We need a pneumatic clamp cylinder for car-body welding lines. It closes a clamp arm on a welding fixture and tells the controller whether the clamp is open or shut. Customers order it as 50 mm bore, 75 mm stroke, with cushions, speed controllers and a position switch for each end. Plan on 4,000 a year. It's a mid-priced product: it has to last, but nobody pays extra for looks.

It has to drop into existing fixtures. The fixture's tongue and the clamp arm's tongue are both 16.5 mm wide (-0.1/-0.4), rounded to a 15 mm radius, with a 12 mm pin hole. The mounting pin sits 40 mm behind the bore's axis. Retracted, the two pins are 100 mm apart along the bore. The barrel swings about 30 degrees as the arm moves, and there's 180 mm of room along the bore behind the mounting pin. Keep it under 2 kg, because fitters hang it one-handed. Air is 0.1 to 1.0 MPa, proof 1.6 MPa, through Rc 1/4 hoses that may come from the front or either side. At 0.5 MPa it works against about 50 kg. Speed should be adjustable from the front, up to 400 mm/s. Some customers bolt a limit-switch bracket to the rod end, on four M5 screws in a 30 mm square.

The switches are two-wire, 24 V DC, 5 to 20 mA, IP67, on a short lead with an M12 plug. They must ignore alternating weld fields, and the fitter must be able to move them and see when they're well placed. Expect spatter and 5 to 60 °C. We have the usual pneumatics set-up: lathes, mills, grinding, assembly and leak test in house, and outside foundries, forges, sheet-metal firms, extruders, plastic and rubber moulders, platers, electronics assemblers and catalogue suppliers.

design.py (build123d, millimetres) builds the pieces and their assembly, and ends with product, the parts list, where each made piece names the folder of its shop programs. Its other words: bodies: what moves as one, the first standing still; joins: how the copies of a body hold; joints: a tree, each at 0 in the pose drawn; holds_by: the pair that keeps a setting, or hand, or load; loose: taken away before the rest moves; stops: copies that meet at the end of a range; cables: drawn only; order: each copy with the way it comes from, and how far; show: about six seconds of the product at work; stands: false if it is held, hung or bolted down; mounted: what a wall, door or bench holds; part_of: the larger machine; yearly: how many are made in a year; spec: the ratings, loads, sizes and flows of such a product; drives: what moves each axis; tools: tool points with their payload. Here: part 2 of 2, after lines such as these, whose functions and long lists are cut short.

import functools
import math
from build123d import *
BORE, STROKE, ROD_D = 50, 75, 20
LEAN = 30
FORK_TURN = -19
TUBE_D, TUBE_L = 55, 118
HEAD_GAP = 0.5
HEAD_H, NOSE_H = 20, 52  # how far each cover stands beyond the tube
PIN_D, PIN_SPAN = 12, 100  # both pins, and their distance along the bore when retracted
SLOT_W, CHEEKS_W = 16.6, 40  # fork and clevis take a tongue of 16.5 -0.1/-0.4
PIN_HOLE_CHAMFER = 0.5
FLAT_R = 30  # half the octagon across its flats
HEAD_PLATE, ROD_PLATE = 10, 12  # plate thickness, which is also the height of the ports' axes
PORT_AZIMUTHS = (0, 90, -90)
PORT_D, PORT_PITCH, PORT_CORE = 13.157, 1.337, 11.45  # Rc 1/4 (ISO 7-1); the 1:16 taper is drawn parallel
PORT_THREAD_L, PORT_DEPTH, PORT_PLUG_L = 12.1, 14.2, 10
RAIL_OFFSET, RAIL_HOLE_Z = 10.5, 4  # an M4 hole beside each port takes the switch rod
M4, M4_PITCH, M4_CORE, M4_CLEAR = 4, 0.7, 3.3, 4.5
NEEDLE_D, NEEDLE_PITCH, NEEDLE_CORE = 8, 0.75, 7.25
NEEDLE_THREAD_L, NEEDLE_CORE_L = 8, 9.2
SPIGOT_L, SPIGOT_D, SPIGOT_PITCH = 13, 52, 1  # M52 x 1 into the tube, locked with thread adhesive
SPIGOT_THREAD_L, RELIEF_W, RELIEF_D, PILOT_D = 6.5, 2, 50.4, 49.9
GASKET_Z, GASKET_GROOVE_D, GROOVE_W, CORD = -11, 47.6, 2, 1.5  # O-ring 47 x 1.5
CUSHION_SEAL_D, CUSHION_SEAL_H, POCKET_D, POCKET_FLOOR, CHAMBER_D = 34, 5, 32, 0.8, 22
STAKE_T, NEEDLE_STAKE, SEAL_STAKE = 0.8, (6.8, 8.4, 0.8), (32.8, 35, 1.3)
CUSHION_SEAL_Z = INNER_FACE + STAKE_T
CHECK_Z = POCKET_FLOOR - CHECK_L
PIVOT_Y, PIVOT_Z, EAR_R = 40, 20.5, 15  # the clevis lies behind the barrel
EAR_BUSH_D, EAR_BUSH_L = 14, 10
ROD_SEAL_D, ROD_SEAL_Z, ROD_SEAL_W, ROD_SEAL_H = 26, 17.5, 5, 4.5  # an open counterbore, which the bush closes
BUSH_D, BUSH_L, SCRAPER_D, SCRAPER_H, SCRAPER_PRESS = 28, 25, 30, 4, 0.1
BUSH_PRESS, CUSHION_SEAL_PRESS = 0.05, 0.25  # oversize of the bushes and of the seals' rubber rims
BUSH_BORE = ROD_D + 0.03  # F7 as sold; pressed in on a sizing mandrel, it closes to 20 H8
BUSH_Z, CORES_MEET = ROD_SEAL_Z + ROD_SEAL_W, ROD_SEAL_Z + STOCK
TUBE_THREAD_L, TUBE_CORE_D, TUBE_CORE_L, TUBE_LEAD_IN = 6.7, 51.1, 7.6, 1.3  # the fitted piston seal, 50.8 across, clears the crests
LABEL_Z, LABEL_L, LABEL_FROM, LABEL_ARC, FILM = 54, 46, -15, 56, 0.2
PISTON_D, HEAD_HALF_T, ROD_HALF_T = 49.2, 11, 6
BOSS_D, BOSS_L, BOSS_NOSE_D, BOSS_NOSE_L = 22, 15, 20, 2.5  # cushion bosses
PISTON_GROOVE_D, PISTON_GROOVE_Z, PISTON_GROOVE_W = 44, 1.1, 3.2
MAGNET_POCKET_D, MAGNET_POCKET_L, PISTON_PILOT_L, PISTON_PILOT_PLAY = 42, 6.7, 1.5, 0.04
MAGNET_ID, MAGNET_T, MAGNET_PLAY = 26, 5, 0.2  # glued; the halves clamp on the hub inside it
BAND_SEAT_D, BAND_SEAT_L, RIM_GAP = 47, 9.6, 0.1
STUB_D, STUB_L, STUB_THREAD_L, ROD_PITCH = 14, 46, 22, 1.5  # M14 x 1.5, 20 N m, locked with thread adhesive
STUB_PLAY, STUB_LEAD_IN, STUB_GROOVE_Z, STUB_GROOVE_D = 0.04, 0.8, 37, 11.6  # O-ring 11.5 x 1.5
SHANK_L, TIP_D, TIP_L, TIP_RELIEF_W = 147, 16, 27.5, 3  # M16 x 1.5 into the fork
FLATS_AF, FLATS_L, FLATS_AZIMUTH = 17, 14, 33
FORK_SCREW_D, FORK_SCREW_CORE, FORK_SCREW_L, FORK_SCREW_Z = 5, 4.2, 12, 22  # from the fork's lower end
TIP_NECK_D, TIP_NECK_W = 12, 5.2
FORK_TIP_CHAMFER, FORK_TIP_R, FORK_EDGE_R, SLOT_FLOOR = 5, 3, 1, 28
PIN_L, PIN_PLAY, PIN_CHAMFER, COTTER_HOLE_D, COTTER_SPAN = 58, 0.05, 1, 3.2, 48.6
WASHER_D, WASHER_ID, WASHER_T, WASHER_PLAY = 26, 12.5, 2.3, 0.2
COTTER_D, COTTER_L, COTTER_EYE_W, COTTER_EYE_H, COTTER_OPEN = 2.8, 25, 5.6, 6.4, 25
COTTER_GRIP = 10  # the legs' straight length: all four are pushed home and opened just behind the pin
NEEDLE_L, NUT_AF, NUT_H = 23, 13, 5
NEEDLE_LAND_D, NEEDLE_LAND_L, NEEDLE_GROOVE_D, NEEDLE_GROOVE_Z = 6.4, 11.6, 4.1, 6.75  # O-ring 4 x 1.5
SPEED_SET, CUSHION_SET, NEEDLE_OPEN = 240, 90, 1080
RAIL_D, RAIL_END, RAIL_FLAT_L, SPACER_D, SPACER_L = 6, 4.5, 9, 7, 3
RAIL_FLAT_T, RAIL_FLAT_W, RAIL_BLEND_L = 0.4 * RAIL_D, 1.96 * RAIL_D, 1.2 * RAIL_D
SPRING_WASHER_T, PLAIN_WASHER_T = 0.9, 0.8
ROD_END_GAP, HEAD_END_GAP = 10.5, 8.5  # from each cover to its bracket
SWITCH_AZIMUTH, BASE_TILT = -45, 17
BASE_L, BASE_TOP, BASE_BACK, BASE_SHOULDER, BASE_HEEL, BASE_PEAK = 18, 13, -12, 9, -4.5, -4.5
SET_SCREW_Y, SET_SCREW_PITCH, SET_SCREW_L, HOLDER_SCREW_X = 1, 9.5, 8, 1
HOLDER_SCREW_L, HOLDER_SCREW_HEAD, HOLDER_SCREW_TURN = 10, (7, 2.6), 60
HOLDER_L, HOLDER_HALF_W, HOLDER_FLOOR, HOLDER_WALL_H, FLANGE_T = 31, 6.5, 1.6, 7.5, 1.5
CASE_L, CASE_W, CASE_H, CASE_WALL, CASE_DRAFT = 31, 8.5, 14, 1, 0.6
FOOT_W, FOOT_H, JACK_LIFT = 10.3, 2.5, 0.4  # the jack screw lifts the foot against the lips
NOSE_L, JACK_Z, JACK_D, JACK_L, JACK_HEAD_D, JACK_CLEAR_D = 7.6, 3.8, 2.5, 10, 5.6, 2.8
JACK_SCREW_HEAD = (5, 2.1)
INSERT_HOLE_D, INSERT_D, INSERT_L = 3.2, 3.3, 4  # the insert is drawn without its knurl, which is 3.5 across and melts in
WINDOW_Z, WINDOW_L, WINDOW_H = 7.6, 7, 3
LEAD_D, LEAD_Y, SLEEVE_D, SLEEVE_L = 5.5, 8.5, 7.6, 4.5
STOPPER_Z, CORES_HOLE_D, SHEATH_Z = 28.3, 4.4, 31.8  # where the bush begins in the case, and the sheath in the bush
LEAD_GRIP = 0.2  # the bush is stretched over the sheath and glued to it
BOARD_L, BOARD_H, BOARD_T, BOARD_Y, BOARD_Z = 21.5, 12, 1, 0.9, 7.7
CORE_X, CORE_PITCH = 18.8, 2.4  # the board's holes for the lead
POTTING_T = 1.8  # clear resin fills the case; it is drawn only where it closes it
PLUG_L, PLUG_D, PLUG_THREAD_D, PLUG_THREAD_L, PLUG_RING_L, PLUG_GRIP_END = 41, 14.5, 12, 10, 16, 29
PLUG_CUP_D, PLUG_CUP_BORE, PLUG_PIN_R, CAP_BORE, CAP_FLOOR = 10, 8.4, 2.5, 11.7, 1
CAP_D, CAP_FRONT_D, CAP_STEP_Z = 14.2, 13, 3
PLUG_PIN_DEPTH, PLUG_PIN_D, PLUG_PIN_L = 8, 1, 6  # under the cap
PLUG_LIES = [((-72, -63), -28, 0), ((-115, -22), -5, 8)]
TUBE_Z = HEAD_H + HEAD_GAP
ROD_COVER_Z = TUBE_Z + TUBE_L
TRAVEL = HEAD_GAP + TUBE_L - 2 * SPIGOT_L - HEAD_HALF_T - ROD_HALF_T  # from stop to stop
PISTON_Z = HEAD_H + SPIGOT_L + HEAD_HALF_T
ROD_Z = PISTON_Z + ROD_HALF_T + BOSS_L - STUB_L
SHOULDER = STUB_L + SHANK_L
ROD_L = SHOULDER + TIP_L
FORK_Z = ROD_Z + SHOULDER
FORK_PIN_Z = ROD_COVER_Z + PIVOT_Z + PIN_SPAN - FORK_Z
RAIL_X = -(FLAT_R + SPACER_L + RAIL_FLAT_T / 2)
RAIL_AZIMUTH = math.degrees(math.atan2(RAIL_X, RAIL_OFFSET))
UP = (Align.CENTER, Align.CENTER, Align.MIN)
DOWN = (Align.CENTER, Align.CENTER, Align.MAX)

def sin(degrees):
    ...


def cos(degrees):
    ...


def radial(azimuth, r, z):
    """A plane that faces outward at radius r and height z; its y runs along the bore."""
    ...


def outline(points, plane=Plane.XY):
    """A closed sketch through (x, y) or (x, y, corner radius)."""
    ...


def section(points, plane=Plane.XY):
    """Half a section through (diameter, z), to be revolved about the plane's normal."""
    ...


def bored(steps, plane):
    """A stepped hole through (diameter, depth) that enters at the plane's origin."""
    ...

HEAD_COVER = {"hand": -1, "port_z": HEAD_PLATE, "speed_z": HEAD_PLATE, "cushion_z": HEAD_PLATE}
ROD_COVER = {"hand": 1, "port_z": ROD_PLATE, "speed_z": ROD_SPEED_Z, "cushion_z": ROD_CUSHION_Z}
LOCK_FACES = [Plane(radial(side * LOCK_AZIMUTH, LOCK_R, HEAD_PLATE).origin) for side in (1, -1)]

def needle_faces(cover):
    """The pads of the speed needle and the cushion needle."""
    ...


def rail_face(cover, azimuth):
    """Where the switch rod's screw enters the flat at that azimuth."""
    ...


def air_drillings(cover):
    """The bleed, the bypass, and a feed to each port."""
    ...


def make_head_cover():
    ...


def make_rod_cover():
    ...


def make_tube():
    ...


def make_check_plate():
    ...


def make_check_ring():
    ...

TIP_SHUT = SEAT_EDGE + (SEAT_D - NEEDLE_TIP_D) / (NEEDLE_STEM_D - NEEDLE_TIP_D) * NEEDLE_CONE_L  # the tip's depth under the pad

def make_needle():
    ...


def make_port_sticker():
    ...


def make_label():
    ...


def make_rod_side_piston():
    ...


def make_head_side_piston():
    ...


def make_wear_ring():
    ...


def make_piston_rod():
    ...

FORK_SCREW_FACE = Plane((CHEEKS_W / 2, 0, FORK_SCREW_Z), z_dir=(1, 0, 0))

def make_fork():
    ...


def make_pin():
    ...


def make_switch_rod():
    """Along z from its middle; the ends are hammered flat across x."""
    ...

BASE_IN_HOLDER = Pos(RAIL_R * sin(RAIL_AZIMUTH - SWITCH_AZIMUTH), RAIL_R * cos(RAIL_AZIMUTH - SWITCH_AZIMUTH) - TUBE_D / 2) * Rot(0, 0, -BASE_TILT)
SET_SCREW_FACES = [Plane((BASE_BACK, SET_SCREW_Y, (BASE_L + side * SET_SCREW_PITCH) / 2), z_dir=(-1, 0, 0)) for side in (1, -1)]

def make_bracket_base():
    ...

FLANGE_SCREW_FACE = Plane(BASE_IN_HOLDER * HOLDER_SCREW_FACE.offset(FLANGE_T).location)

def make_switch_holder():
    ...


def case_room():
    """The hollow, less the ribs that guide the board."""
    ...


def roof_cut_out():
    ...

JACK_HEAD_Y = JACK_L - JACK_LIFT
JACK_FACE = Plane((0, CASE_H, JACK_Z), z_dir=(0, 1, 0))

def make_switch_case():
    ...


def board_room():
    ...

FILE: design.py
def make_lead_bush():
    """It stops the case's rear, holds the board's end in a slot, and grips the lead."""
    with BuildPart() as bush:
        with Locations((0, 0, STOPPER_Z)):
            Box(CASE_W, 2 * CASE_H, CASE_L - STOPPER_Z, align=UP)
        add(case_room(), mode=Mode.INTERSECT)
        add(roof_cut_out())
        with Locations((0, LEAD_Y, CASE_L)):
            Cone(SLEEVE_D / 2 + 0.1, SLEEVE_D / 2, SLEEVE_L, align=UP)
        add(board_room(), mode=Mode.SUBTRACT)
        mouth = CASE_L + SLEEVE_L
        hole = [(LEAD_D - LEAD_GRIP, 0), (LEAD_D - LEAD_GRIP, mouth - SHEATH_Z), (CORES_HOLE_D, mouth - SHEATH_Z), (CORES_HOLE_D, mouth - STOPPER_Z), (0, mouth - STOPPER_Z)]
        add(bored(hole, Plane((0, LEAD_Y, mouth))), mode=Mode.SUBTRACT)
    return bush.part


def make_lamp_window():
    half, top = CASE_W / 2 - 0.1, CASE_H
    low = top - WINDOW_H
    with BuildPart() as window:
        arch = [(-half, low), (-half + CASE_WALL, low), (-half + CASE_WALL + 0.05, top - CASE_WALL, 0.3), (half - CASE_WALL - 0.05, top - CASE_WALL, 0.3),
                (half - CASE_WALL, low), (half, low), (half - 0.06, top, 0.4), (-half + 0.06, top, 0.4)]
        extrude(outline(arch, Plane.XY.offset(WINDOW_Z)), amount=WINDOW_L, dir=(0, 0, 1))
    return window.part


def make_switch_board():
    with BuildPart() as board:
        Box(BOARD_L, BOARD_H, BOARD_T, align=(Align.MIN, Align.MIN, Align.MIN))
    return board.part


def make_potting():
    with BuildPart() as resin:
        with Locations((0, 0, STOPPER_Z)):
            Box(CASE_W, POTTING_T, STOPPER_Z, align=(Align.CENTER, Align.MIN, Align.MAX))
        add(case_room(), mode=Mode.INTERSECT)
        add(board_room(), mode=Mode.SUBTRACT)
    return resin.part


# ======================================================================== bought parts
def make_ring(bore, outside, height):
    """Washers, spacers, the magnet and the insert, standing on z = 0."""
    with BuildPart() as ring:
        Cylinder(outside / 2, height, align=UP)
        Hole(bore / 2)
    return ring.part


def make_bush(bore, outside, length):
    with BuildPart() as bush:
        Cylinder((outside + BUSH_PRESS) / 2, length, align=UP)
        chamfer(bush.edges().filter_by(GeomType.CIRCLE), 0.4)
        Hole(bore / 2)
    return bush.part


def make_o_ring(bore):
    with BuildPart() as ring:
        Torus((bore + CORD) / 2, CORD / 2)
    return ring.part


def make_rod_seal():
    """U-cup; the lips lie at z = 0, toward the pressure."""
    d, big, h = ROD_D, ROD_SEAL_D, ROD_SEAL_H
    with BuildPart() as seal:
        revolve(section([(d + 0.4, 0), (d + 1.8, 0), ((d + big) / 2, h / 2), (big - 1.8, 0), (big - 0.4, 0), (big + 0.6, 0.8), (big - 0.2, h), (d + 0.3, h), (d - 0.6, 0.8)]), Axis.Z)
    return seal.part


def make_piston_seal():
    small, big, w = PISTON_GROOVE_D - 0.2, BORE + 0.6, PISTON_GROOVE_W - 0.6
    with BuildPart() as seal:
        revolve(section([(small, -w / 4), (small + 1.4, -w / 2), (big - 2, -w / 2), (big, -w / 4), (big, w / 4), (big - 2, w / 2), (small + 1.4, w / 2), (small, w / 4)]), Axis.Z)
    return seal.part


def make_cushion_seal():
    """Its lip lies at z = 0, toward the piston, so that supply air lifts it."""
    big, h = CUSHION_SEAL_D + CUSHION_SEAL_PRESS, CUSHION_SEAL_H
    with BuildPart() as seal:
        revolve(section([(BOSS_D - 0.6, 0.6), (BOSS_D + 1.4, 0.2), (BOSS_D + 4, h - 2), (big - 4, h - 2), (big - 4, 0), (big, 0), (big, h - 0.5), (big - 1, h), (BOSS_D + 2.4, h)]), Axis.Z)
    return seal.part


def make_scraper():
    with BuildPart() as scraper:
        revolve(section([(ROD_D + 4, 0), (SCRAPER_D - 0.6, 0), (SCRAPER_D + SCRAPER_PRESS, 0.4), (SCRAPER_D + SCRAPER_PRESS, SCRAPER_H - 0.6), (ROD_D + 3, SCRAPER_H - 0.6), (ROD_D + 0.4, SCRAPER_H),
                         (ROD_D, SCRAPER_H), (ROD_D, SCRAPER_H - 0.8), (ROD_D + 4, SCRAPER_H - 1.8)]), Axis.Z)
    return scraper.part


def make_needle_nut():
    corner = NUT_AF / cos(30)
    with BuildPart() as nut:
        with BuildSketch():
            RegularPolygon(NUT_AF / 2, 6, major_radius=False)
        extrude(amount=NUT_H)
        revolve(section([(NEEDLE_D, 0), (NUT_AF - 0.4, 0), (corner + 0.2, 0.75), (corner + 0.2, NUT_H - 0.75), (NUT_AF - 0.4, NUT_H), (NEEDLE_D, NUT_H)]), Axis.Z, mode=Mode.INTERSECT)
    return nut.part


def make_port_plug():
    with BuildPart() as plug:
        Cylinder(PORT_D / 2, PORT_PLUG_L, align=DOWN)
        chamfer(plug.edges().filter_by(GeomType.CIRCLE), 0.8)
        with BuildSketch():
            RegularPolygon(3.5, 6, major_radius=False)
        extrude(amount=-PORT_PLUG_L / 2, mode=Mode.SUBTRACT)
    return plug.part


def make_cap_screw():
    with BuildPart() as screw:
        Cylinder(3.5, M4, align=UP)
        chamfer(screw.edges().sort_by(Axis.Z)[-1], 0.4)
        Cylinder(M4 / 2, 12, align=DOWN)
        with BuildSketch(Plane.XY.offset(M4)):
            RegularPolygon(1.5, 6, major_radius=False)
        extrude(amount=-2.2, mode=Mode.SUBTRACT)
    return screw.part


def make_set_screw(d, length):
    with BuildPart() as screw:
        Cylinder(d / 2, length, align=DOWN)
        chamfer(screw.edges().sort_by(Axis.Z)[0], 0.12 * d)
        with BuildSketch():
            RegularPolygon(d / 4, 6, major_radius=False)
        extrude(amount=-0.75 * d, mode=Mode.SUBTRACT)
    return screw.part


def pan_screw(d, length, head_d, head_h):
    """A screw with a domed head, without its slot or recess."""
    with BuildPart() as screw:
        revolve(section([(0, -length), (d, -length), (d, 0), (head_d, 0), (head_d, 0.75 * head_h, 0.2 * d), (0.4 * head_d, head_h, d), (0, head_h)]), Axis.Z)
    return screw.part


def make_holder_screw():
    with BuildPart() as screw:
        add(pan_screw(M4, HOLDER_SCREW_L, *HOLDER_SCREW_HEAD))
        with Locations((0, 0, HOLDER_SCREW_HEAD[1])):
            Box(2 * M4, 1, 1.4, align=DOWN, rotation=(0, 0, HOLDER_SCREW_TURN), mode=Mode.SUBTRACT)
    return screw.part


def make_jack_screw():
    with BuildPart() as screw:
        add(pan_screw(JACK_D, JACK_L, *JACK_SCREW_HEAD))
        top = JACK_SCREW_HEAD[1]
        for plane in (Plane.XZ, Plane.YZ):  # cross recess
            extrude(outline([(-1.5, top), (-0.5, top - 1.5), (0.5, top - 1.5), (1.5, top)], plane), amount=0.3, both=True, mode=Mode.SUBTRACT)
    return screw.part


def make_spring_washer():
    with BuildPart() as washer:
        Cylinder(3.8, SPRING_WASHER_T, align=UP)
        Hole(2.05)
        with Locations(Location((3, 0, SPRING_WASHER_T / 2), (30, 0, 0))):
            Box(3, 0.3, 4, mode=Mode.SUBTRACT)
    return washer.part


def make_split_pin():
    """The eye's foot lies on z = 0; the legs run down through the pin and are bent apart behind it."""
    gap = 0.03
    r, h = (COTTER_EYE_W - COTTER_D) / 2 + gap, COTTER_EYE_H - COTTER_EYE_W / 2
    r_foot = (h * h + gap * gap - r * r) / (2 * (r - gap))
    x, z = (r_foot + gap) * r / (r_foot + r), r_foot * h / (r_foot + r)
    with BuildPart() as pin:
        for side, length in ((1, COTTER_L + COTTER_HOLE_D / 2), (-1, COTTER_L)):
            with BuildSketch() as wire:
                Circle(COTTER_D / 2)
                with Locations((side * (gap - COTTER_D), 0)):
                    Rectangle(2 * COTTER_D, 2 * COTTER_D, mode=Mode.SUBTRACT)
            bent = (side * (gap + COTTER_D * (1 - cos(COTTER_OPEN))), -COTTER_GRIP - COTTER_D * sin(COTTER_OPEN))
            tail = length - COTTER_GRIP - COTTER_D * math.radians(COTTER_OPEN)
            with BuildLine(Plane.XZ) as leg:
                Line((side * gap, 0), (side * gap, -COTTER_GRIP))
                TangentArc((side * gap, -COTTER_GRIP), bent, tangent=(0, -1))
                Line(bent, (bent[0] + side * tail * sin(COTTER_OPEN), bent[1] - tail * cos(COTTER_OPEN)))
            sweep(wire.sketch, path=leg.line)
        with BuildLine(Plane.XZ) as eye:
            foot = TangentArc((-gap, 0), (-x, z), tangent=(0, 1))
            loop = TangentArc((-x, z), (x, z), tangent=foot % 1)
            TangentArc((x, z), (gap, 0), tangent=loop % 1)
        sweep(wire.sketch, path=eye.line)
    return pin.part


def make_plug_body():
    grip = PLUG_D - 0.7
    with BuildPart() as body:
        revolve(section([(0, PLUG_PIN_DEPTH), (PLUG_CUP_BORE, PLUG_PIN_DEPTH), (PLUG_CUP_BORE, 0), (PLUG_CUP_D, 0), (PLUG_CUP_D, PLUG_RING_L), (grip, PLUG_RING_L),
                         (grip - 1.2, PLUG_GRIP_END), (LEAD_D + 2, PLUG_L - 1.5), (LEAD_D + 2, PLUG_L), (LEAD_D, PLUG_L), (LEAD_D, PLUG_RING_L), (0, PLUG_RING_L)]), Axis.Z)
        with Locations((0, 0, PLUG_RING_L + 2)), PolarLocations(grip / 2, 12):  # grip flutes
            Box(2, 1.2, PLUG_GRIP_END - PLUG_RING_L - 4, align=UP, mode=Mode.SUBTRACT)
        for step in (1, 4, 7):  # slots of the bend relief
            with Locations((0, 0, PLUG_GRIP_END + step)), PolarLocations(LEAD_D / 2 + 0.8 + PLUG_D / 4, 2, 90 * (step % 2)):
                Box(PLUG_D / 2, PLUG_D, 1, align=UP, mode=Mode.SUBTRACT)
        with Locations((PLUG_CUP_BORE / 2, 0, 0)):  # coding key
            Cylinder(0.6, PLUG_PIN_DEPTH, align=UP)
        with Locations((0, 0, PLUG_PIN_DEPTH)), PolarLocations(PLUG_PIN_R, 4, 45):
            Cylinder(PLUG_PIN_D / 2, PLUG_RING_L - PLUG_PIN_DEPTH, align=UP, mode=Mode.SUBTRACT)
    return body.part


def make_plug_ring():
    with BuildPart() as ring:
        revolve(section([(PLUG_CUP_D, 0), (PLUG_THREAD_D - 1, 0), (PLUG_THREAD_D, 0.5), (PLUG_THREAD_D, PLUG_THREAD_L), (PLUG_D - 1, PLUG_THREAD_L), (PLUG_D, PLUG_THREAD_L + 0.5),
                         (PLUG_D, PLUG_RING_L - 0.5), (PLUG_D - 1, PLUG_RING_L), (PLUG_CUP_D, PLUG_RING_L)]), Axis.Z)
        with Locations((0, 0, PLUG_THREAD_L + 1.5)), PolarLocations(PLUG_D / 2, 18):
            Box(0.8, 1, PLUG_RING_L, align=UP, mode=Mode.SUBTRACT)
    return ring.part


def make_plug_pins():
    with BuildPart() as pins:
        with Locations((0, 0, PLUG_RING_L)), PolarLocations(PLUG_PIN_R, 4, 45):
            Cylinder(PLUG_PIN_D / 2, PLUG_RING_L - PLUG_PIN_DEPTH + PLUG_PIN_L, align=DOWN)
    return pins.part


def make_plug_cap():
    with BuildPart() as cap:
        revolve(section([(0, -CAP_FLOOR), (CAP_FRONT_D, -CAP_FLOOR, 0.6), (CAP_FRONT_D, CAP_STEP_Z), (CAP_D, CAP_STEP_Z + 0.6), (CAP_D, PLUG_THREAD_L - 0.5),
                         (CAP_BORE, PLUG_THREAD_L - 0.5), (CAP_BORE, 0), (0, 0)]), Axis.Z)
    return cap.part


# ======================================================================== places
POSE = Pos(0, 0, FLAT_R * sin(LEAN) - (HEAD_H - HEAD_PLATE) * cos(LEAN)) * Rot(-LEAN, 0, 0)
FLIP = Rot(0, 180, 0)
HEAD_AT = POSE * Pos(0, 0, HEAD_H) * FLIP
NOSE_AT = POSE * Pos(0, 0, ROD_COVER_Z)
COVERS = [(HEAD_AT, HEAD_COVER), (NOSE_AT, ROD_COVER)]
PISTON_AT = POSE * Pos(0, 0, PISTON_Z)
ROD_AT = POSE * Pos(0, 0, ROD_Z) * Rot(0, 0, FLATS_AZIMUTH)
FORK_AT = POSE * Pos(0, 0, FORK_Z) * Rot(0, 0, FORK_TURN)
ACROSS = Plane.YZ.location  # z along a pin, y along the bore
PINS_AT = [NOSE_AT * Pos(0, PIVOT_Y, PIVOT_Z) * ACROSS, FORK_AT * Pos(0, 0, FORK_PIN_Z) * ACROSS]
PIN_ENDS = [pin * turn for pin in PINS_AT for turn in (Location(), FLIP)]
NEEDLES_AT = [place * face.location for place, cover in COVERS for face in needle_faces(cover)]
NEEDLES_SET = [SPEED_SET, CUSHION_SET] * 2
TIPS_AT = [place * Pos(0, 0, NEEDLE_PITCH * turn / 360 - TIP_SHUT) for place, turn in zip(NEEDLES_AT, NEEDLES_SET)]
PORTS_AT = [place * radial(0, FLAT_R, cover["port_z"]).location for place, cover in COVERS]
SPARE_PORTS_AT = [place * radial(azimuth, FLAT_R, cover["port_z"]).location for place, cover in COVERS for azimuth in PORT_AZIMUTHS[1:]]
RAIL_AT = POSE * Pos(RAIL_X, -RAIL_OFFSET, (HEAD_H + ROD_COVER_Z) / 2)
RAIL_SCREWS_AT = [place * rail_face(cover, -90 * cover["hand"]).location for place, cover in COVERS]
# The second bracket is the first, turned end for end about the switch rod.
HOLDERS_AT = [POSE * Rot(0, 0, SWITCH_AZIMUTH) * Pos(0, -TUBE_D / 2, ROD_COVER_Z - ROD_END_GAP) * Rot(180, 0, 0),
              POSE * Rot(0, 0, 2 * RAIL_AZIMUTH - SWITCH_AZIMUTH) * Pos(0, -TUBE_D / 2, HEAD_H + HEAD_END_GAP) * Rot(0, 0, 180)]
BASES_AT = [holder * BASE_IN_HOLDER for holder in HOLDERS_AT]
SET_SCREWS_AT = [base * face.offset(BASE_BACK + RAIL_D / 2 + SET_SCREW_L).location for base in BASES_AT for face in SET_SCREW_FACES]
LOCK_SCREWS_AT = [HEAD_AT * face.offset(SET_SCREW_L - HEAD_GAP - HEAD_PLATE).location for face in LOCK_FACES]
FORK_SCREW_AT = FORK_AT * FORK_SCREW_FACE.offset(FORK_SCREW_L + (TIP_NECK_D - CHEEKS_W) / 2).location
HOLDER_SCREWS_AT = [holder * FLANGE_SCREW_FACE.location for holder in HOLDERS_AT]
SWITCHES_AT = [holder * Pos(0, HOLDER_FLOOR + JACK_LIFT) for holder in HOLDERS_AT]
BOARD_IN_CASE = Plane((BOARD_T / 2, BOARD_Y, BOARD_Z), x_dir=(0, 0, 1), z_dir=(-1, 0, 0)).location
PLUGS_AT = [Pos(x, y, PLUG_D / 2) * Rot(0, 0, -heading) * Rot(rise - 90, 0, 0) for (x, y), heading, rise in PLUG_LIES]


def at(place, x=0, y=0, z=0):
    return list((place * Pos(x, y, z)).position)


def way(place, x=0, y=0, z=1):
    return list((place * Pos(x, y, z)).position - place.position)


if __name__ == "__main__":
    needle, needle_nut, needle_gasket, port_plug = make_needle(), make_needle_nut(), make_o_ring(4), make_port_plug()
    tube_gasket, cushion_seal, sticker = make_o_ring(47), make_cushion_seal(), make_port_sticker()
    check_plate, check_ring = make_check_plate(), make_check_ring()
    pin, washer, split_pin, ear_bush = make_pin(), make_ring(WASHER_ID, WASHER_D, WASHER_T), make_split_pin(), make_bush(PIN_D, EAR_BUSH_D, EAR_BUSH_L)
    spacer, spring_washer, cap_screw, set_screw = make_ring(4.3, SPACER_D, SPACER_L), make_spring_washer(), make_cap_screw(), make_set_screw(M4, SET_SCREW_L)
    base, holder, plain_washer, holder_screw = make_bracket_base(), make_switch_holder(), make_ring(4.3, 9, PLAIN_WASHER_T), make_holder_screw()
    case, window, board, lead_bush, potting = make_switch_case(), make_lamp_window(), make_switch_board(), make_lead_bush(), make_potting()
    insert, jack_screw = make_ring(JACK_D, INSERT_D, INSERT_L), make_jack_screw()
    plug_body, plug_ring, plug_pins, plug_cap = make_plug_body(), make_plug_ring(), make_plug_pins(), make_plug_cap()
    assembly = Compound(children=[
        HEAD_AT * make_head_cover(),  # Head cover-1
        NOSE_AT * make_rod_cover(),  # Rod cover-1
        POSE * Pos(0, 0, TUBE_Z) * make_tube(),  # Tube-1
        POSE * Pos(0, 0, LABEL_Z) * Rot(0, 0, LABEL_FROM - 90) * make_label(),  # Label-1
        *[place * Pos(0, 0, GASKET_Z) * tube_gasket for place, _ in COVERS],  # Tube gasket
        *[place * Pos(0, 0, CUSHION_SEAL_Z) * cushion_seal for place, _ in COVERS],  # Cushion seal
        *[place * Pos(0, 0, CHECK_Z) * check_plate for place, _ in COVERS],  # Check plate
        *[place * Pos(0, 0, CHECK_Z) * FLIP * check_ring for place, _ in COVERS],  # Check ring
        NOSE_AT * Pos(0, 0, ROD_SEAL_Z + ROD_SEAL_W - ROD_SEAL_H) * make_rod_seal(),  # Rod seal-1
        NOSE_AT * Pos(0, 0, BUSH_Z) * make_bush(BUSH_BORE, BUSH_D, BUSH_L),  # Rod bush-1
        NOSE_AT * Pos(0, 0, NOSE_H - SCRAPER_H) * make_scraper(),  # Scraper-1
        *[place * needle for place in TIPS_AT],  # Needle
        *[place * Pos(0, 0, NEEDLE_GROOVE_Z) * needle_gasket for place in TIPS_AT],  # Needle gasket
        *[place * needle_nut for place in NEEDLES_AT],  # Needle nut
        *[place * port_plug for place in SPARE_PORTS_AT],  # Port plug
        *[place * Rot(0, 0, 180) * sticker for place in PORTS_AT],  # Port sticker
        *[end * Pos(0, 0, CHEEKS_W / 2 - PIN_HOLE_CHAMFER - EAR_BUSH_L) * ear_bush for end in PIN_ENDS[:2]],  # Clevis bush
        ROD_AT * make_piston_rod(),  # Piston rod-1
        ROD_AT * Pos(0, 0, STUB_GROOVE_Z) * make_o_ring(11.5),  # Piston gasket-1
        PISTON_AT * make_rod_side_piston(),  # Rod side piston-1
        PISTON_AT * FLIP * make_head_side_piston(),  # Head side piston-1
        PISTON_AT * Pos(0, 0, PISTON_GROOVE_Z + PISTON_GROOVE_W / 2) * make_piston_seal(),  # Piston seal-1
        PISTON_AT * Pos(0, 0, -MAGNET_POCKET_L) * make_ring(MAGNET_ID, MAGNET_POCKET_D - MAGNET_PLAY, MAGNET_T),  # Magnet-1
        PISTON_AT * Pos(0, 0, -BAND_SEAT_L) * make_wear_ring(),  # Wear ring-1
        FORK_AT * make_fork(),  # Fork-1
        FORK_SCREW_AT * make_set_screw(FORK_SCREW_D, FORK_SCREW_L),  # Fork screw-1
        *[place * pin for place in PINS_AT],  # Pin
        *[end * Pos(0, 0, CHEEKS_W / 2 + WASHER_PLAY) * washer for end in PIN_ENDS],  # Pin washer
        *[end * Pos(0, -COTTER_GRIP / 2, COTTER_SPAN / 2) * Rot(90, 0, 0) * split_pin for end in PIN_ENDS],  # Split pin
        RAIL_AT * make_switch_rod(),  # Switch rod-1
        *[place * spacer for place in RAIL_SCREWS_AT],  # Spacer
        *[place * Pos(0, 0, SPACER_L + RAIL_FLAT_T) * spring_washer for place in RAIL_SCREWS_AT],  # Spring washer
        *[place * Pos(0, 0, SPACER_L + RAIL_FLAT_T + SPRING_WASHER_T) * cap_screw for place in RAIL_SCREWS_AT],  # Cap screw
        *[place * base for place in BASES_AT],  # Bracket base
        *[place * set_screw for place in SET_SCREWS_AT + LOCK_SCREWS_AT],  # Set screw
        *[place * holder for place in HOLDERS_AT],  # Switch holder
        *[place * plain_washer for place in HOLDER_SCREWS_AT],  # Plain washer
        *[place * Pos(0, 0, PLAIN_WASHER_T) * spring_washer for place in HOLDER_SCREWS_AT],  # Spring washer
        *[place * Pos(0, 0, PLAIN_WASHER_T + SPRING_WASHER_T) * holder_screw for place in HOLDER_SCREWS_AT],  # Holder screw
        *[place * case for place in SWITCHES_AT],  # Switch case
        *[place * window for place in SWITCHES_AT],  # Lamp window
        *[place * BOARD_IN_CASE * board for place in SWITCHES_AT],  # Switch board
        *[place * lead_bush for place in SWITCHES_AT],  # Lead bush
        *[place * potting for place in SWITCHES_AT],  # Potting
        *[place * JACK_FACE.offset(-CASE_H).location * insert for place in SWITCHES_AT],  # Insert
        *[place * JACK_FACE.offset(JACK_HEAD_Y - CASE_H).location * jack_screw for place in SWITCHES_AT],  # Jack screw
        *[place * plug_body for place in PLUGS_AT],  # Plug body
        *[place * plug_ring for place in PLUGS_AT],  # Plug ring
        *[place * plug_pins for place in PLUGS_AT],  # Plug pins
        *[place * plug_cap for place in PLUGS_AT],  # Plug cap
    ])


def thread(male, d, pitch, z0, z1, place=Location()):
    return {"male": male, "d": d, "pitch": pitch, "from": at(place, z=z0), "to": at(place, z=z1)}


def cover_threads(cover):
    return [thread(True, SPIGOT_D, SPIGOT_PITCH, -SPIGOT_THREAD_L, -RELIEF_W),
            *[thread(False, NEEDLE_D, NEEDLE_PITCH, -STAKE_T, -NEEDLE_THREAD_L, face.location) for face in needle_faces(cover)]]


def made(folder, material, finish, **more):
    return {"folder": folder, "material": material, "finish": finish, **more}


def bought(name, material, finish, grams, **more):
    return {"bought": name, "material": material, "finish": finish, "grams": grams, **more}


def copies(name, *numbers):
    return [f"{name}-{n}" for n in numbers]


def put(names, place, travel, x=0, y=0, z=1):
    """A step of the order: the copies come from that side of the place."""
    return {"put": [names] if isinstance(names, str) else names, "from": way(place, x, y, z), "travel": travel}


def cover_steps(n):
    """Check valve, cushion seal, tube gasket, needles and plugs of the head cover (1) or the rod cover (2). Seal and needles are staked in."""
    place, steps = COVERS[n - 1][0], []
    for k in (2 * n - 1, 2 * n):
        steps += [{"group": f"needle {k}", "steps": [{"put": [f"Needle-{k}"]}, put(f"Needle gasket-{k}", NEEDLES_AT[k - 1], 12, z=-1)]},
                  put(f"@needle {k}", NEEDLES_AT[k - 1], 25), put(f"Needle nut-{k}", NEEDLES_AT[k - 1], 10), put(f"Port plug-{k}", SPARE_PORTS_AT[k - 1], 15)]
    return [*[put(f"{name}-{n}", place, 16, z=-1) for name in ("Check plate", "Check ring", "Cushion seal")], put(f"Tube gasket-{n}", place, 6, z=-1), *steps]


def pin_steps(n):
    steps = [put(f"Pin-{n}", PINS_AT[n - 1], PIN_L)]
    for k in (2 * n - 1, 2 * n):
        steps += [put(f"Pin washer-{k}", PIN_ENDS[k - 1], 12), {"put": [f"Split pin-{k}"], "in_place": "opened"}]
    return steps


def switch_steps(n):
    switch, screw = SWITCHES_AT[n - 1], HOLDER_SCREWS_AT[n - 1]
    return [{"group": f"switch {n}", "steps": [
                {"put": [f"Switch case-{n}"]}, put(f"Insert-{n}", switch, 6, 0, -1, 0), put(f"Lamp window-{n}", switch, 6, 0, 1, 0),
                {"group": f"wired board {n}", "steps": [{"put": [f"Switch board-{n}"]}, put(f"Lead bush-{n}", switch, 10)]},
                put(f"@wired board {n}", switch, 28), {"put": [f"Potting-{n}"], "in_place": "poured"}]},
            {"group": f"bracket {n}", "steps": [
                {"put": [f"Bracket base-{n}"]}, put(f"Switch holder-{n}", HOLDERS_AT[n - 1], 20, 0, 1, 0), put(f"Plain washer-{n}", screw, 5),
                put(f"Spring washer-{n + 2}", screw, 5), put(f"Holder screw-{n}", screw, 15), put(f"@switch {n}", switch, 35), put(f"Jack screw-{n}", switch, 16, 0, 1, 0)]},
            {"put": [f"@bracket {n}"], "path": [way(BASES_AT[n - 1], 1.1, 0, 0), way(BASES_AT[n - 1], 0, 25, 0)]},
            *[put(f"Set screw-{k}", SET_SCREWS_AT[k - 1], 12) for k in (2 * n - 1, 2 * n)]]


def plug_steps(n):
    return [{"put": [f"Plug body-{n}", f"Plug ring-{n}", f"Plug pins-{n}"], "from": [0, 0, 1], "travel": 20}, put(f"Plug cap-{n}", PLUGS_AT[n - 1], 12, z=-1)]


LEAD_WAYS = [[(-32, 20, 88), (-46, 25, 77), (-67, 34, 64), (-92, 45, 53), (-113, 46, 46), (-117, 29, 31), (-107, 2, 14)],
             [(-39, 50, 71), (-40, 73, 74), (-52, 96, 68), (-74, 108, 63), (-103, 105, 62), (-123, 87, 54), (-125, 54, 33)]]


def lead(n):
    switch, plug = SWITCHES_AT[n], PLUGS_AT[n]
    return {"d": LEAD_D, "finish": "#8c8e90 plastic", "through": [
        ["barrel", at(switch, 0, LEAD_Y, SHEATH_Z), way(switch)], ["barrel", at(switch, 0, LEAD_Y, CASE_L + SLEEVE_L), way(switch)],
        *[["barrel" if k < 2 else "fixture", list(spot)] for k, spot in enumerate(LEAD_WAYS[n])],
        ["fixture", at(plug, z=PLUG_L), way(plug, z=-1)], ["fixture", at(plug, z=PLUG_RING_L + 1), way(plug, z=-1)]]}


def core(n, side):
    """The stripped end of one of a lead's two cores, from the sheath to its hole in the board."""
    switch, y = SWITCHES_AT[n], LEAD_Y + side * CORE_PITCH / 2
    return {"d": 0.8, "finish": "tin", "through": [
        ["barrel", at(switch, -1.2, y, SHEATH_Z)], ["barrel", at(switch, -1.2, y, STOPPER_Z)], ["barrel", at(switch, -BOARD_T / 2, y, BOARD_Z + CORE_X)]]}


PLUG_NAME = "moulded M12 A cable plug, 4 pins, 30 V 2 A, IP67"
BARREL = ["Head cover-1", "Rod cover-1", "Tube-1", "Label-1", "Rod seal-1", "Rod bush-1", "Scraper-1", "Switch rod-1", *copies("Set screw", *range(1, 7)),
          *[c for name in ("Port plug", "Spring washer") for c in copies(name, 1, 2, 3, 4)],
          *[c for name in ("Tube gasket", "Cushion seal", "Check plate", "Check ring", "Clevis bush", "Spacer", "Cap screw", "Bracket base", "Switch holder", "Plain washer",
                           "Holder screw", "Switch case", "Lamp window", "Switch board", "Lead bush", "Potting", "Insert", "Jack screw") for c in copies(name, 1, 2)]]
NEEDLE_NAMES = [f"{end} {job}" for end in ("head", "rod") for job in ("speed", "cushion")]
NUT_LOOSE, NUT_OFF = 360, 2100  # degrees
PUSH = math.pi / 4 * BORE ** 2  # newtons for each MPa


def needle_joints(k):
    """A needle turns once its lock nut is backed off, from its seat to the staked rim."""
    name, place, cover = NEEDLE_NAMES[k - 1], NEEDLES_AT[k - 1], "Head cover-1" if k < 3 else "Rod cover-1"
    screw = {"type": "screw", "at": at(place), "axis": way(place), "pitch": NEEDLE_PITCH}
    return [{"name": f"{name} needle", "on": "barrel", "moves": f"{name} needle", **screw, "range": [-NEEDLES_SET[k - 1], NEEDLE_OPEN - NEEDLES_SET[k - 1]],
             "after": {f"{name} nut": NUT_LOOSE}, "holds_by": [f"Needle nut-{k}", cover]},
            {"name": f"{name} nut", "on": f"{name} needle", "moves": f"{name} nut", **screw, "range": [0, NUT_OFF], "comes_out": True}]

def needle_stops(k):
    return [{"joint": f"{NEEDLE_NAMES[k - 1]} needle", "at": turn - NEEDLES_SET[k - 1], "between": [f"Needle-{k}", "Head cover-1" if k < 3 else "Rod cover-1"]}
            for turn in (0, NEEDLE_OPEN)]


def exhaust(n):
    """From the bore to a cover's port; the speed needle alone shuts it."""
    (place, cover), speed, cushion = COVERS[n], *[f"{name} needle" for name in NEEDLE_NAMES[2 * n:2 * n + 2]]
    bleed = air_drillings(cover)[0][0]
    both_open = {speed: NEEDLE_OPEN - SPEED_SET, cushion: NEEDLE_OPEN - CUSHION_SET}
    return {"of": "air", "bar": 10, "in": at(place * bleed.location, z=-1), "out": at(PORTS_AT[n], z=-2), "open": both_open, "shut": {**both_open, speed: -SPEED_SET}}


product = {
    "name": "Pneumatic clamp cylinder, 50 x 75, with two weld-field switches",
    "yearly": 4000,
    "pieces": {
        "Head cover": made("head_cover", "aluminium A356", "#b4b0a6 aluminium", threads=cover_threads(HEAD_COVER), set=True),
        "Rod cover": made("rod_cover", "aluminium A356", "#b4b0a6 aluminium", threads=cover_threads(ROD_COVER), set=True),
        "Tube": made("tube", "aluminium 6063-T6", "anodised aluminium", threads=[thread(False, SPIGOT_D, SPIGOT_PITCH, 0, TUBE_THREAD_L),
                                                                                 thread(False, SPIGOT_D, SPIGOT_PITCH, TUBE_L, TUBE_L - TUBE_THREAD_L)]),
        "Check plate": made("check_plate", "aluminium 6061-T6", "aluminium"),
        "Check ring": made("check_ring", "rubber NBR", "black rubber"),
        "Needle": made("needle", "brass C360", "brass", threads=[thread(True, NEEDLE_D, NEEDLE_PITCH, NEEDLE_LAND_L, NEEDLE_L)]),
        "Port sticker": made("port_sticker", "PET", "white plastic"),
        "Piston rod": made("piston_rod", "steel C45", "chrome", threads=[thread(True, STUB_D, ROD_PITCH, 0, STUB_THREAD_L),
                                                                         thread(True, TIP_D, ROD_PITCH, ROD_L, SHOULDER + TIP_RELIEF_W)]),
        "Rod side piston": made("rod_side_piston", "aluminium 6061-T6", "aluminium"),
        "Head side piston": made("head_side_piston", "aluminium 6061-T6", "aluminium", threads=[thread(False, STUB_D, ROD_PITCH, MAGNET_POCKET_L, HEAD_HALF_T + BOSS_L)]),
        "Wear ring": made("wear_ring", "acetal (POM)", "white plastic", flexible=True),
        "Fork": made("fork", "steel C45", "blackened steel", threads=[thread(False, TIP_D, ROD_PITCH, 0, SLOT_FLOOR)]),
        "Pin": made("pin", "steel C45", "blackened steel"),
        "Switch rod": made("switch_rod", "structural steel S355", "zinc steel"),
        "Bracket base": made("bracket_base", "aluminium 6063-T6", "anodised aluminium"),
        "Switch holder": made("switch_holder", "aluminium 6063-T6", "anodised aluminium"),
        "Switch case": made("switch_case", "PBT-GF30 V0", "#8a8c8e plastic"),
        "Lamp window": made("lamp_window", "PC V0", "clear"),
        "Switch board": made("switch_board", "FR4", "green"),
        "Lead bush": made("lead_bush", "rubber CR", "#8a8c8e rubber"),
        "Label": bought("self-adhesive polyester label 46 x 27", "PET", "#e4e4e2 plastic", 0.2),
        "Tube gasket": {"bought": "ORING 47x1.5"},
        "Needle gasket": {"bought": "ORING 4x1.5"},
        "Piston gasket": {"bought": "ORING 11.5x1.5"},
        "Rod seal": bought("pneumatic rod seal 20 x 26 x 4.5, NBR U-cup, 16 bar", "rubber NBR", "black rubber", 1.4),
        "Piston seal": bought("double-acting pneumatic piston seal 50 x 44 x 2.6, NBR, 16 bar", "rubber NBR", "black rubber", 1.4),
        "Cushion seal": bought("cushion lip seal 22 x 34 x 5, NBR on a steel ring", "rubber NBR", "black rubber", 3),
        "Scraper": bought("metal rod scraper 20 x 30 x 4", "phosphor bronze", "bronze", 6),
        "Rod bush": bought("sintered bronze bush 20 x 28 x 25, F7 inside, r7 outside", "sintered bronze SINT-A50, oil-soaked", "bronze, brass-coloured", 50),
        "Clevis bush": bought("wrapped composite bush 12 x 14 x 10", "mild steel strip with sintered bronze and PTFE lining", "tin-plated steel", 3.1),
        "Magnet": bought("plastic-bonded ferrite ring magnet 41.8 x 26 x 5, 280 mT, magnetised along", "bonded ferrite", "dark grey plastic", 15),
        "Needle nut": bought("hexagon lock nut JIS B 1181 type 3, M8 x 0.75", "mild steel", "zinc steel", 3.7, threads=[thread(False, NEEDLE_D, NEEDLE_PITCH, 0, NUT_H)]),
        "Port plug": bought("taper screw plug DIN906 R1/4, steel, hexagon socket 7, with sealant", "mild steel S235", "blackened steel", 8.1,
                            threads=[thread(True, PORT_D, PORT_PITCH, 0, -PORT_PLUG_L)]),
        "Fork screw": {"bought": "ISO4026 M5x12", "finish": "blackened steel"},
        "Pin washer": bought("plain washer JIS B 1256, 12.5 x 26 x 2.3", "mild steel", "zinc steel", 7.4),
        "Split pin": bought("opened split pin ISO1234 3.2 x 25, in 12 mm pin, zinc-plated steel", "mild steel", "zinc steel", 1.7),
        "Spacer": bought("round steel spacer M4 x 3, bore 4.3, outside 7", "mild steel", "zinc steel", 0.6),
        "Spring washer": bought("spring lock washer M4, DIN 127 B, 4.1 x 7.6 x 0.9", "spring steel", "zinc steel", 0.2),
        "Cap screw": {"bought": "ISO4762 M4x12", "finish": "blackened steel"},
        "Set screw": {"bought": "ISO4026 M4x8", "finish": "blackened steel"},
        "Plain washer": {"bought": "ISO7089 M4", "finish": "stainless steel"},
        "Holder screw": bought("slotted pan head screw JIS B 1101 M4 x 10, A2", "stainless steel 304", "stainless steel", 1.6,
                               threads=[thread(True, M4, M4_PITCH, 0, -HOLDER_SCREW_L)]),
        "Jack screw": bought("cross-recessed pan head screw ISO 7045 M2.5 x 10, A2, with locking patch", "stainless steel 304", "stainless steel", 0.6,
                             threads=[thread(True, JACK_D, 0.45, 0, -JACK_L)]),
        "Insert": bought("knurled brass heat-set insert M2.5 x 3.5 x 4", "brass", "brass", 0.13, threads=[thread(False, JACK_D, 0.45, 0, INSERT_L)]),
        "Potting": bought("clear epoxy potting resin, UL94 V-0", "epoxy resin", "clear", 0.6),
        "Plug body": bought(PLUG_NAME, "PVC", "#9a9a98 plastic", 5),
        "Plug ring": bought(PLUG_NAME, "brass, nickel plated", "nickel", 7, hosted=True, threads=[thread(True, PLUG_THREAD_D, 1, 0, PLUG_THREAD_L)]),
        "Plug pins": bought(PLUG_NAME, "brass, gold plated", "gold", 0.2),
        "Plug cap": bought("push-on dust cap for M12 plugs", "TPE", "#14161c plastic", 0.7),
    },
    "bodies": {
        "fixture": ["Pin-1", *copies("Pin washer", 1, 2), *copies("Split pin", 1, 2)],
        "barrel": BARREL,
        "piston rings": ["Piston seal-1", "Wear ring-1"],
        "rod": ["Piston rod-1", "Piston gasket-1", "Rod side piston-1", "Head side piston-1", "Magnet-1", "Fork-1", "Fork screw-1"],
        "fork pin": ["Pin-2", *copies("Pin washer", 3, 4), *copies("Split pin", 3, 4)],
        **{f"{name} needle": [f"Needle-{k}", f"Needle gasket-{k}"] for k, name in enumerate(NEEDLE_NAMES, 1)},
        **{f"{name} nut": [f"Needle nut-{k}"] for k, name in enumerate(NEEDLE_NAMES, 1)},
        "head sticker": ["Port sticker-1"],
        "rod sticker": ["Port sticker-2"],
    },
    "joins": [
        ["Label-1", "Tube-1", "glue"],
        *[[f"{name}-{n}", cover, "press"] for n, cover in ((1, "Head cover-1"), (2, "Rod cover-1")) for name in ("Check plate", "Cushion seal")],
        *[[copy, "Rod cover-1", "press"] for copy in ("Rod bush-1", "Scraper-1", "Clevis bush-1", "Clevis bush-2")],
        ["Magnet-1", "Head side piston-1", "glue"],
        *[[f"{a}-{n}", f"{b}-{n}", how] for n in (1, 2) for a, b, how in (
            ("Insert", "Switch case", "press"), ("Lamp window", "Switch case", "glue"), ("Potting", "Switch case", "glue"),
            ("Switch board", "Potting", "glue"), ("Lead bush", "Switch case", "glue"), ("Plug pins", "Plug body", "press"), ("Plug cap", "Plug ring", "press"))],
    ],
    "joints": [
        # The fixture's tongue holds the pin and its linkage limits the swing, to some 30 degrees; alone, the barrel swings freely
        {"name": "swing", "type": "hinge", "on": "fixture", "moves": "barrel", "at": at(PINS_AT[0]), "axis": [-1, 0, 0], "holds_by": "load"},
        {"name": "stroke", "type": "slide", "on": "barrel", "moves": "piston rings", "at": at(PISTON_AT), "axis": way(POSE), "range": [0, TRAVEL]},
        {"name": "rod spin", "type": "hinge", "on": "piston rings", "moves": "rod", "at": at(PISTON_AT), "axis": way(POSE), "holds_by": ["Piston seal-1", "Rod side piston-1"]},
        {"name": "fork pin", "type": "hinge", "on": "rod", "moves": "fork pin", "at": at(PINS_AT[1]), "axis": way(PINS_AT[1]), "holds_by": "load"},
        *[joint for k in range(1, 5) for joint in needle_joints(k)],
        *[{"name": f"{end} sticker", "type": "slide", "on": "barrel", "moves": f"{end} sticker", "at": at(port), "axis": way(port), "range": [0, 20], "loose": True}
          for end, port in zip(("head", "rod"), PORTS_AT)],
    ],
    "stops": [{"joint": "stroke", "at": 0, "between": ["Head side piston-1", "Head cover-1"]},
              {"joint": "stroke", "at": TRAVEL, "between": ["Rod side piston-1", "Rod cover-1"]},
              *[stop for k in range(1, 5) for stop in needle_stops(k)]],
    "drives": [{"joint": "stroke", "by": ["Tube-1", "Piston seal-1"], "rated": round(0.5 * PUSH), "peak": round(PUSH), "speed": 400, "brake": False}],
    "tools": [{"on": "Fork-1", "at": at(PINS_AT[1]), "payload_kg": 50}],
    # Supply: air at 0.1 to 1.0 MPa from an outside 5/2 valve, to the front ports; venting it is the stop. There is no motor, brake or fan.
    # Each switch is a two-wire unit on the controller's 24 V rail, 5 to 20 mA, in series with one input: lead 1 for the rod end (clamped),
    # lead 2 for the head end (open), both on pins 3 and 4 of their plugs.
    "cables": [lead(0), lead(1), *[core(n, side) for n in (0, 1) for side in (1, -1)]],
    "order": [
        {"group": "piston", "steps": [
            {"put": ["Piston rod-1"]}, put("Piston gasket-1", POSE, 40, z=-1),
            {"group": "rod side", "steps": [{"put": ["Rod side piston-1"]}, put("Piston seal-1", POSE, 12, z=-1)]}, put("@rod side", POSE, 50, z=-1),
            {"group": "head side", "steps": [{"put": ["Head side piston-1"]}, put("Magnet-1", POSE, 8), put("Wear ring-1", POSE, 12)]}, put("@head side", POSE, 30, z=-1)]},
        {"group": "head", "steps": [{"put": ["Head cover-1"]}, *cover_steps(1)]},
        {"put": ["Rod cover-1"]}, put("Rod seal-1", POSE, 38), put("Rod bush-1", POSE, 32), put("Scraper-1", POSE, 8),
        put("Clevis bush-1", PIN_ENDS[0], 14), put("Clevis bush-2", PIN_ENDS[1], 14), *cover_steps(2),
        put("@piston", POSE, 120, z=-1), put("Tube-1", POSE, 120, z=-1), put("@head", POSE, 20, z=-1),
        *[put(f"Set screw-{k}", place, 15) for k, place in enumerate(LOCK_SCREWS_AT, 5)],
        put("Fork-1", POSE, 30), put("Fork screw-1", FORK_SCREW_AT, 16), *pin_steps(2), *pin_steps(1),
        *[put(f"Spacer-{n}", RAIL_SCREWS_AT[n - 1], 8) for n in (1, 2)],
        {"group": "switch gear", "steps": [{"put": ["Switch rod-1"]}, *switch_steps(1), *switch_steps(2)]}, put("@switch gear", RAIL_SCREWS_AT[0], 30),
        *[put(f"{name}-{n}", RAIL_SCREWS_AT[n - 1], 15) for n in (1, 2) for name in ("Spring washer", "Cap screw")],
        *plug_steps(1), *plug_steps(2),
        put("Label-1", PORTS_AT[0], 10), put(copies("Port sticker", 1, 2), PORTS_AT[0], 10),
    ],
    "show": [{"move": {"rod spin": -FORK_TURN}, "seconds": 0.8},
             {"move": {"stroke": TRAVEL, "swing": 10, "fork pin": 50}, "seconds": 2}, {"light": True, "seconds": 1.2},
             {"move": {"stroke": 0, "swing": 0, "fork pin": 0}, "seconds": 2}],
    "stands": False, "mounted": ["Pin-1"], "part_of": "welding fixture",
    "spec": {
        "grams": 1600,
        "volts": 24, "ip": 67,  # of the switches
        "mates": [["Head cover-1", "Rc1/4"], ["Rod cover-1", "Rc1/4"], ["Plug ring-1", "M12x1"], ["Plug ring-2", "M12x1"]],
        "work": [{"drive": "stroke", "by": "fluid", "out": "stroke", "travel": STROKE, "newtons": round(0.7 * 0.5 * PUSH), "rated": round(0.5 * PUSH)}],
        # The thrust at 1.0 MPa along the bore, and as it acts between the two pins
        "loads": [{"in": "Tube-1", "bar": 16}, {"on": "Fork-1", "newtons": round(PUSH), "way": way(POSE, z=-1), "at": at(PINS_AT[1])},
                  {"on": "Fork-1", "newtons": round(PUSH * math.hypot(1, PIVOT_Y / PIN_SPAN)), "way": way(POSE, 0, PIVOT_Y / PIN_SPAN, -1), "at": at(PINS_AT[1])}],
        "flows": [exhaust(0), exhaust(1)],
    },
}
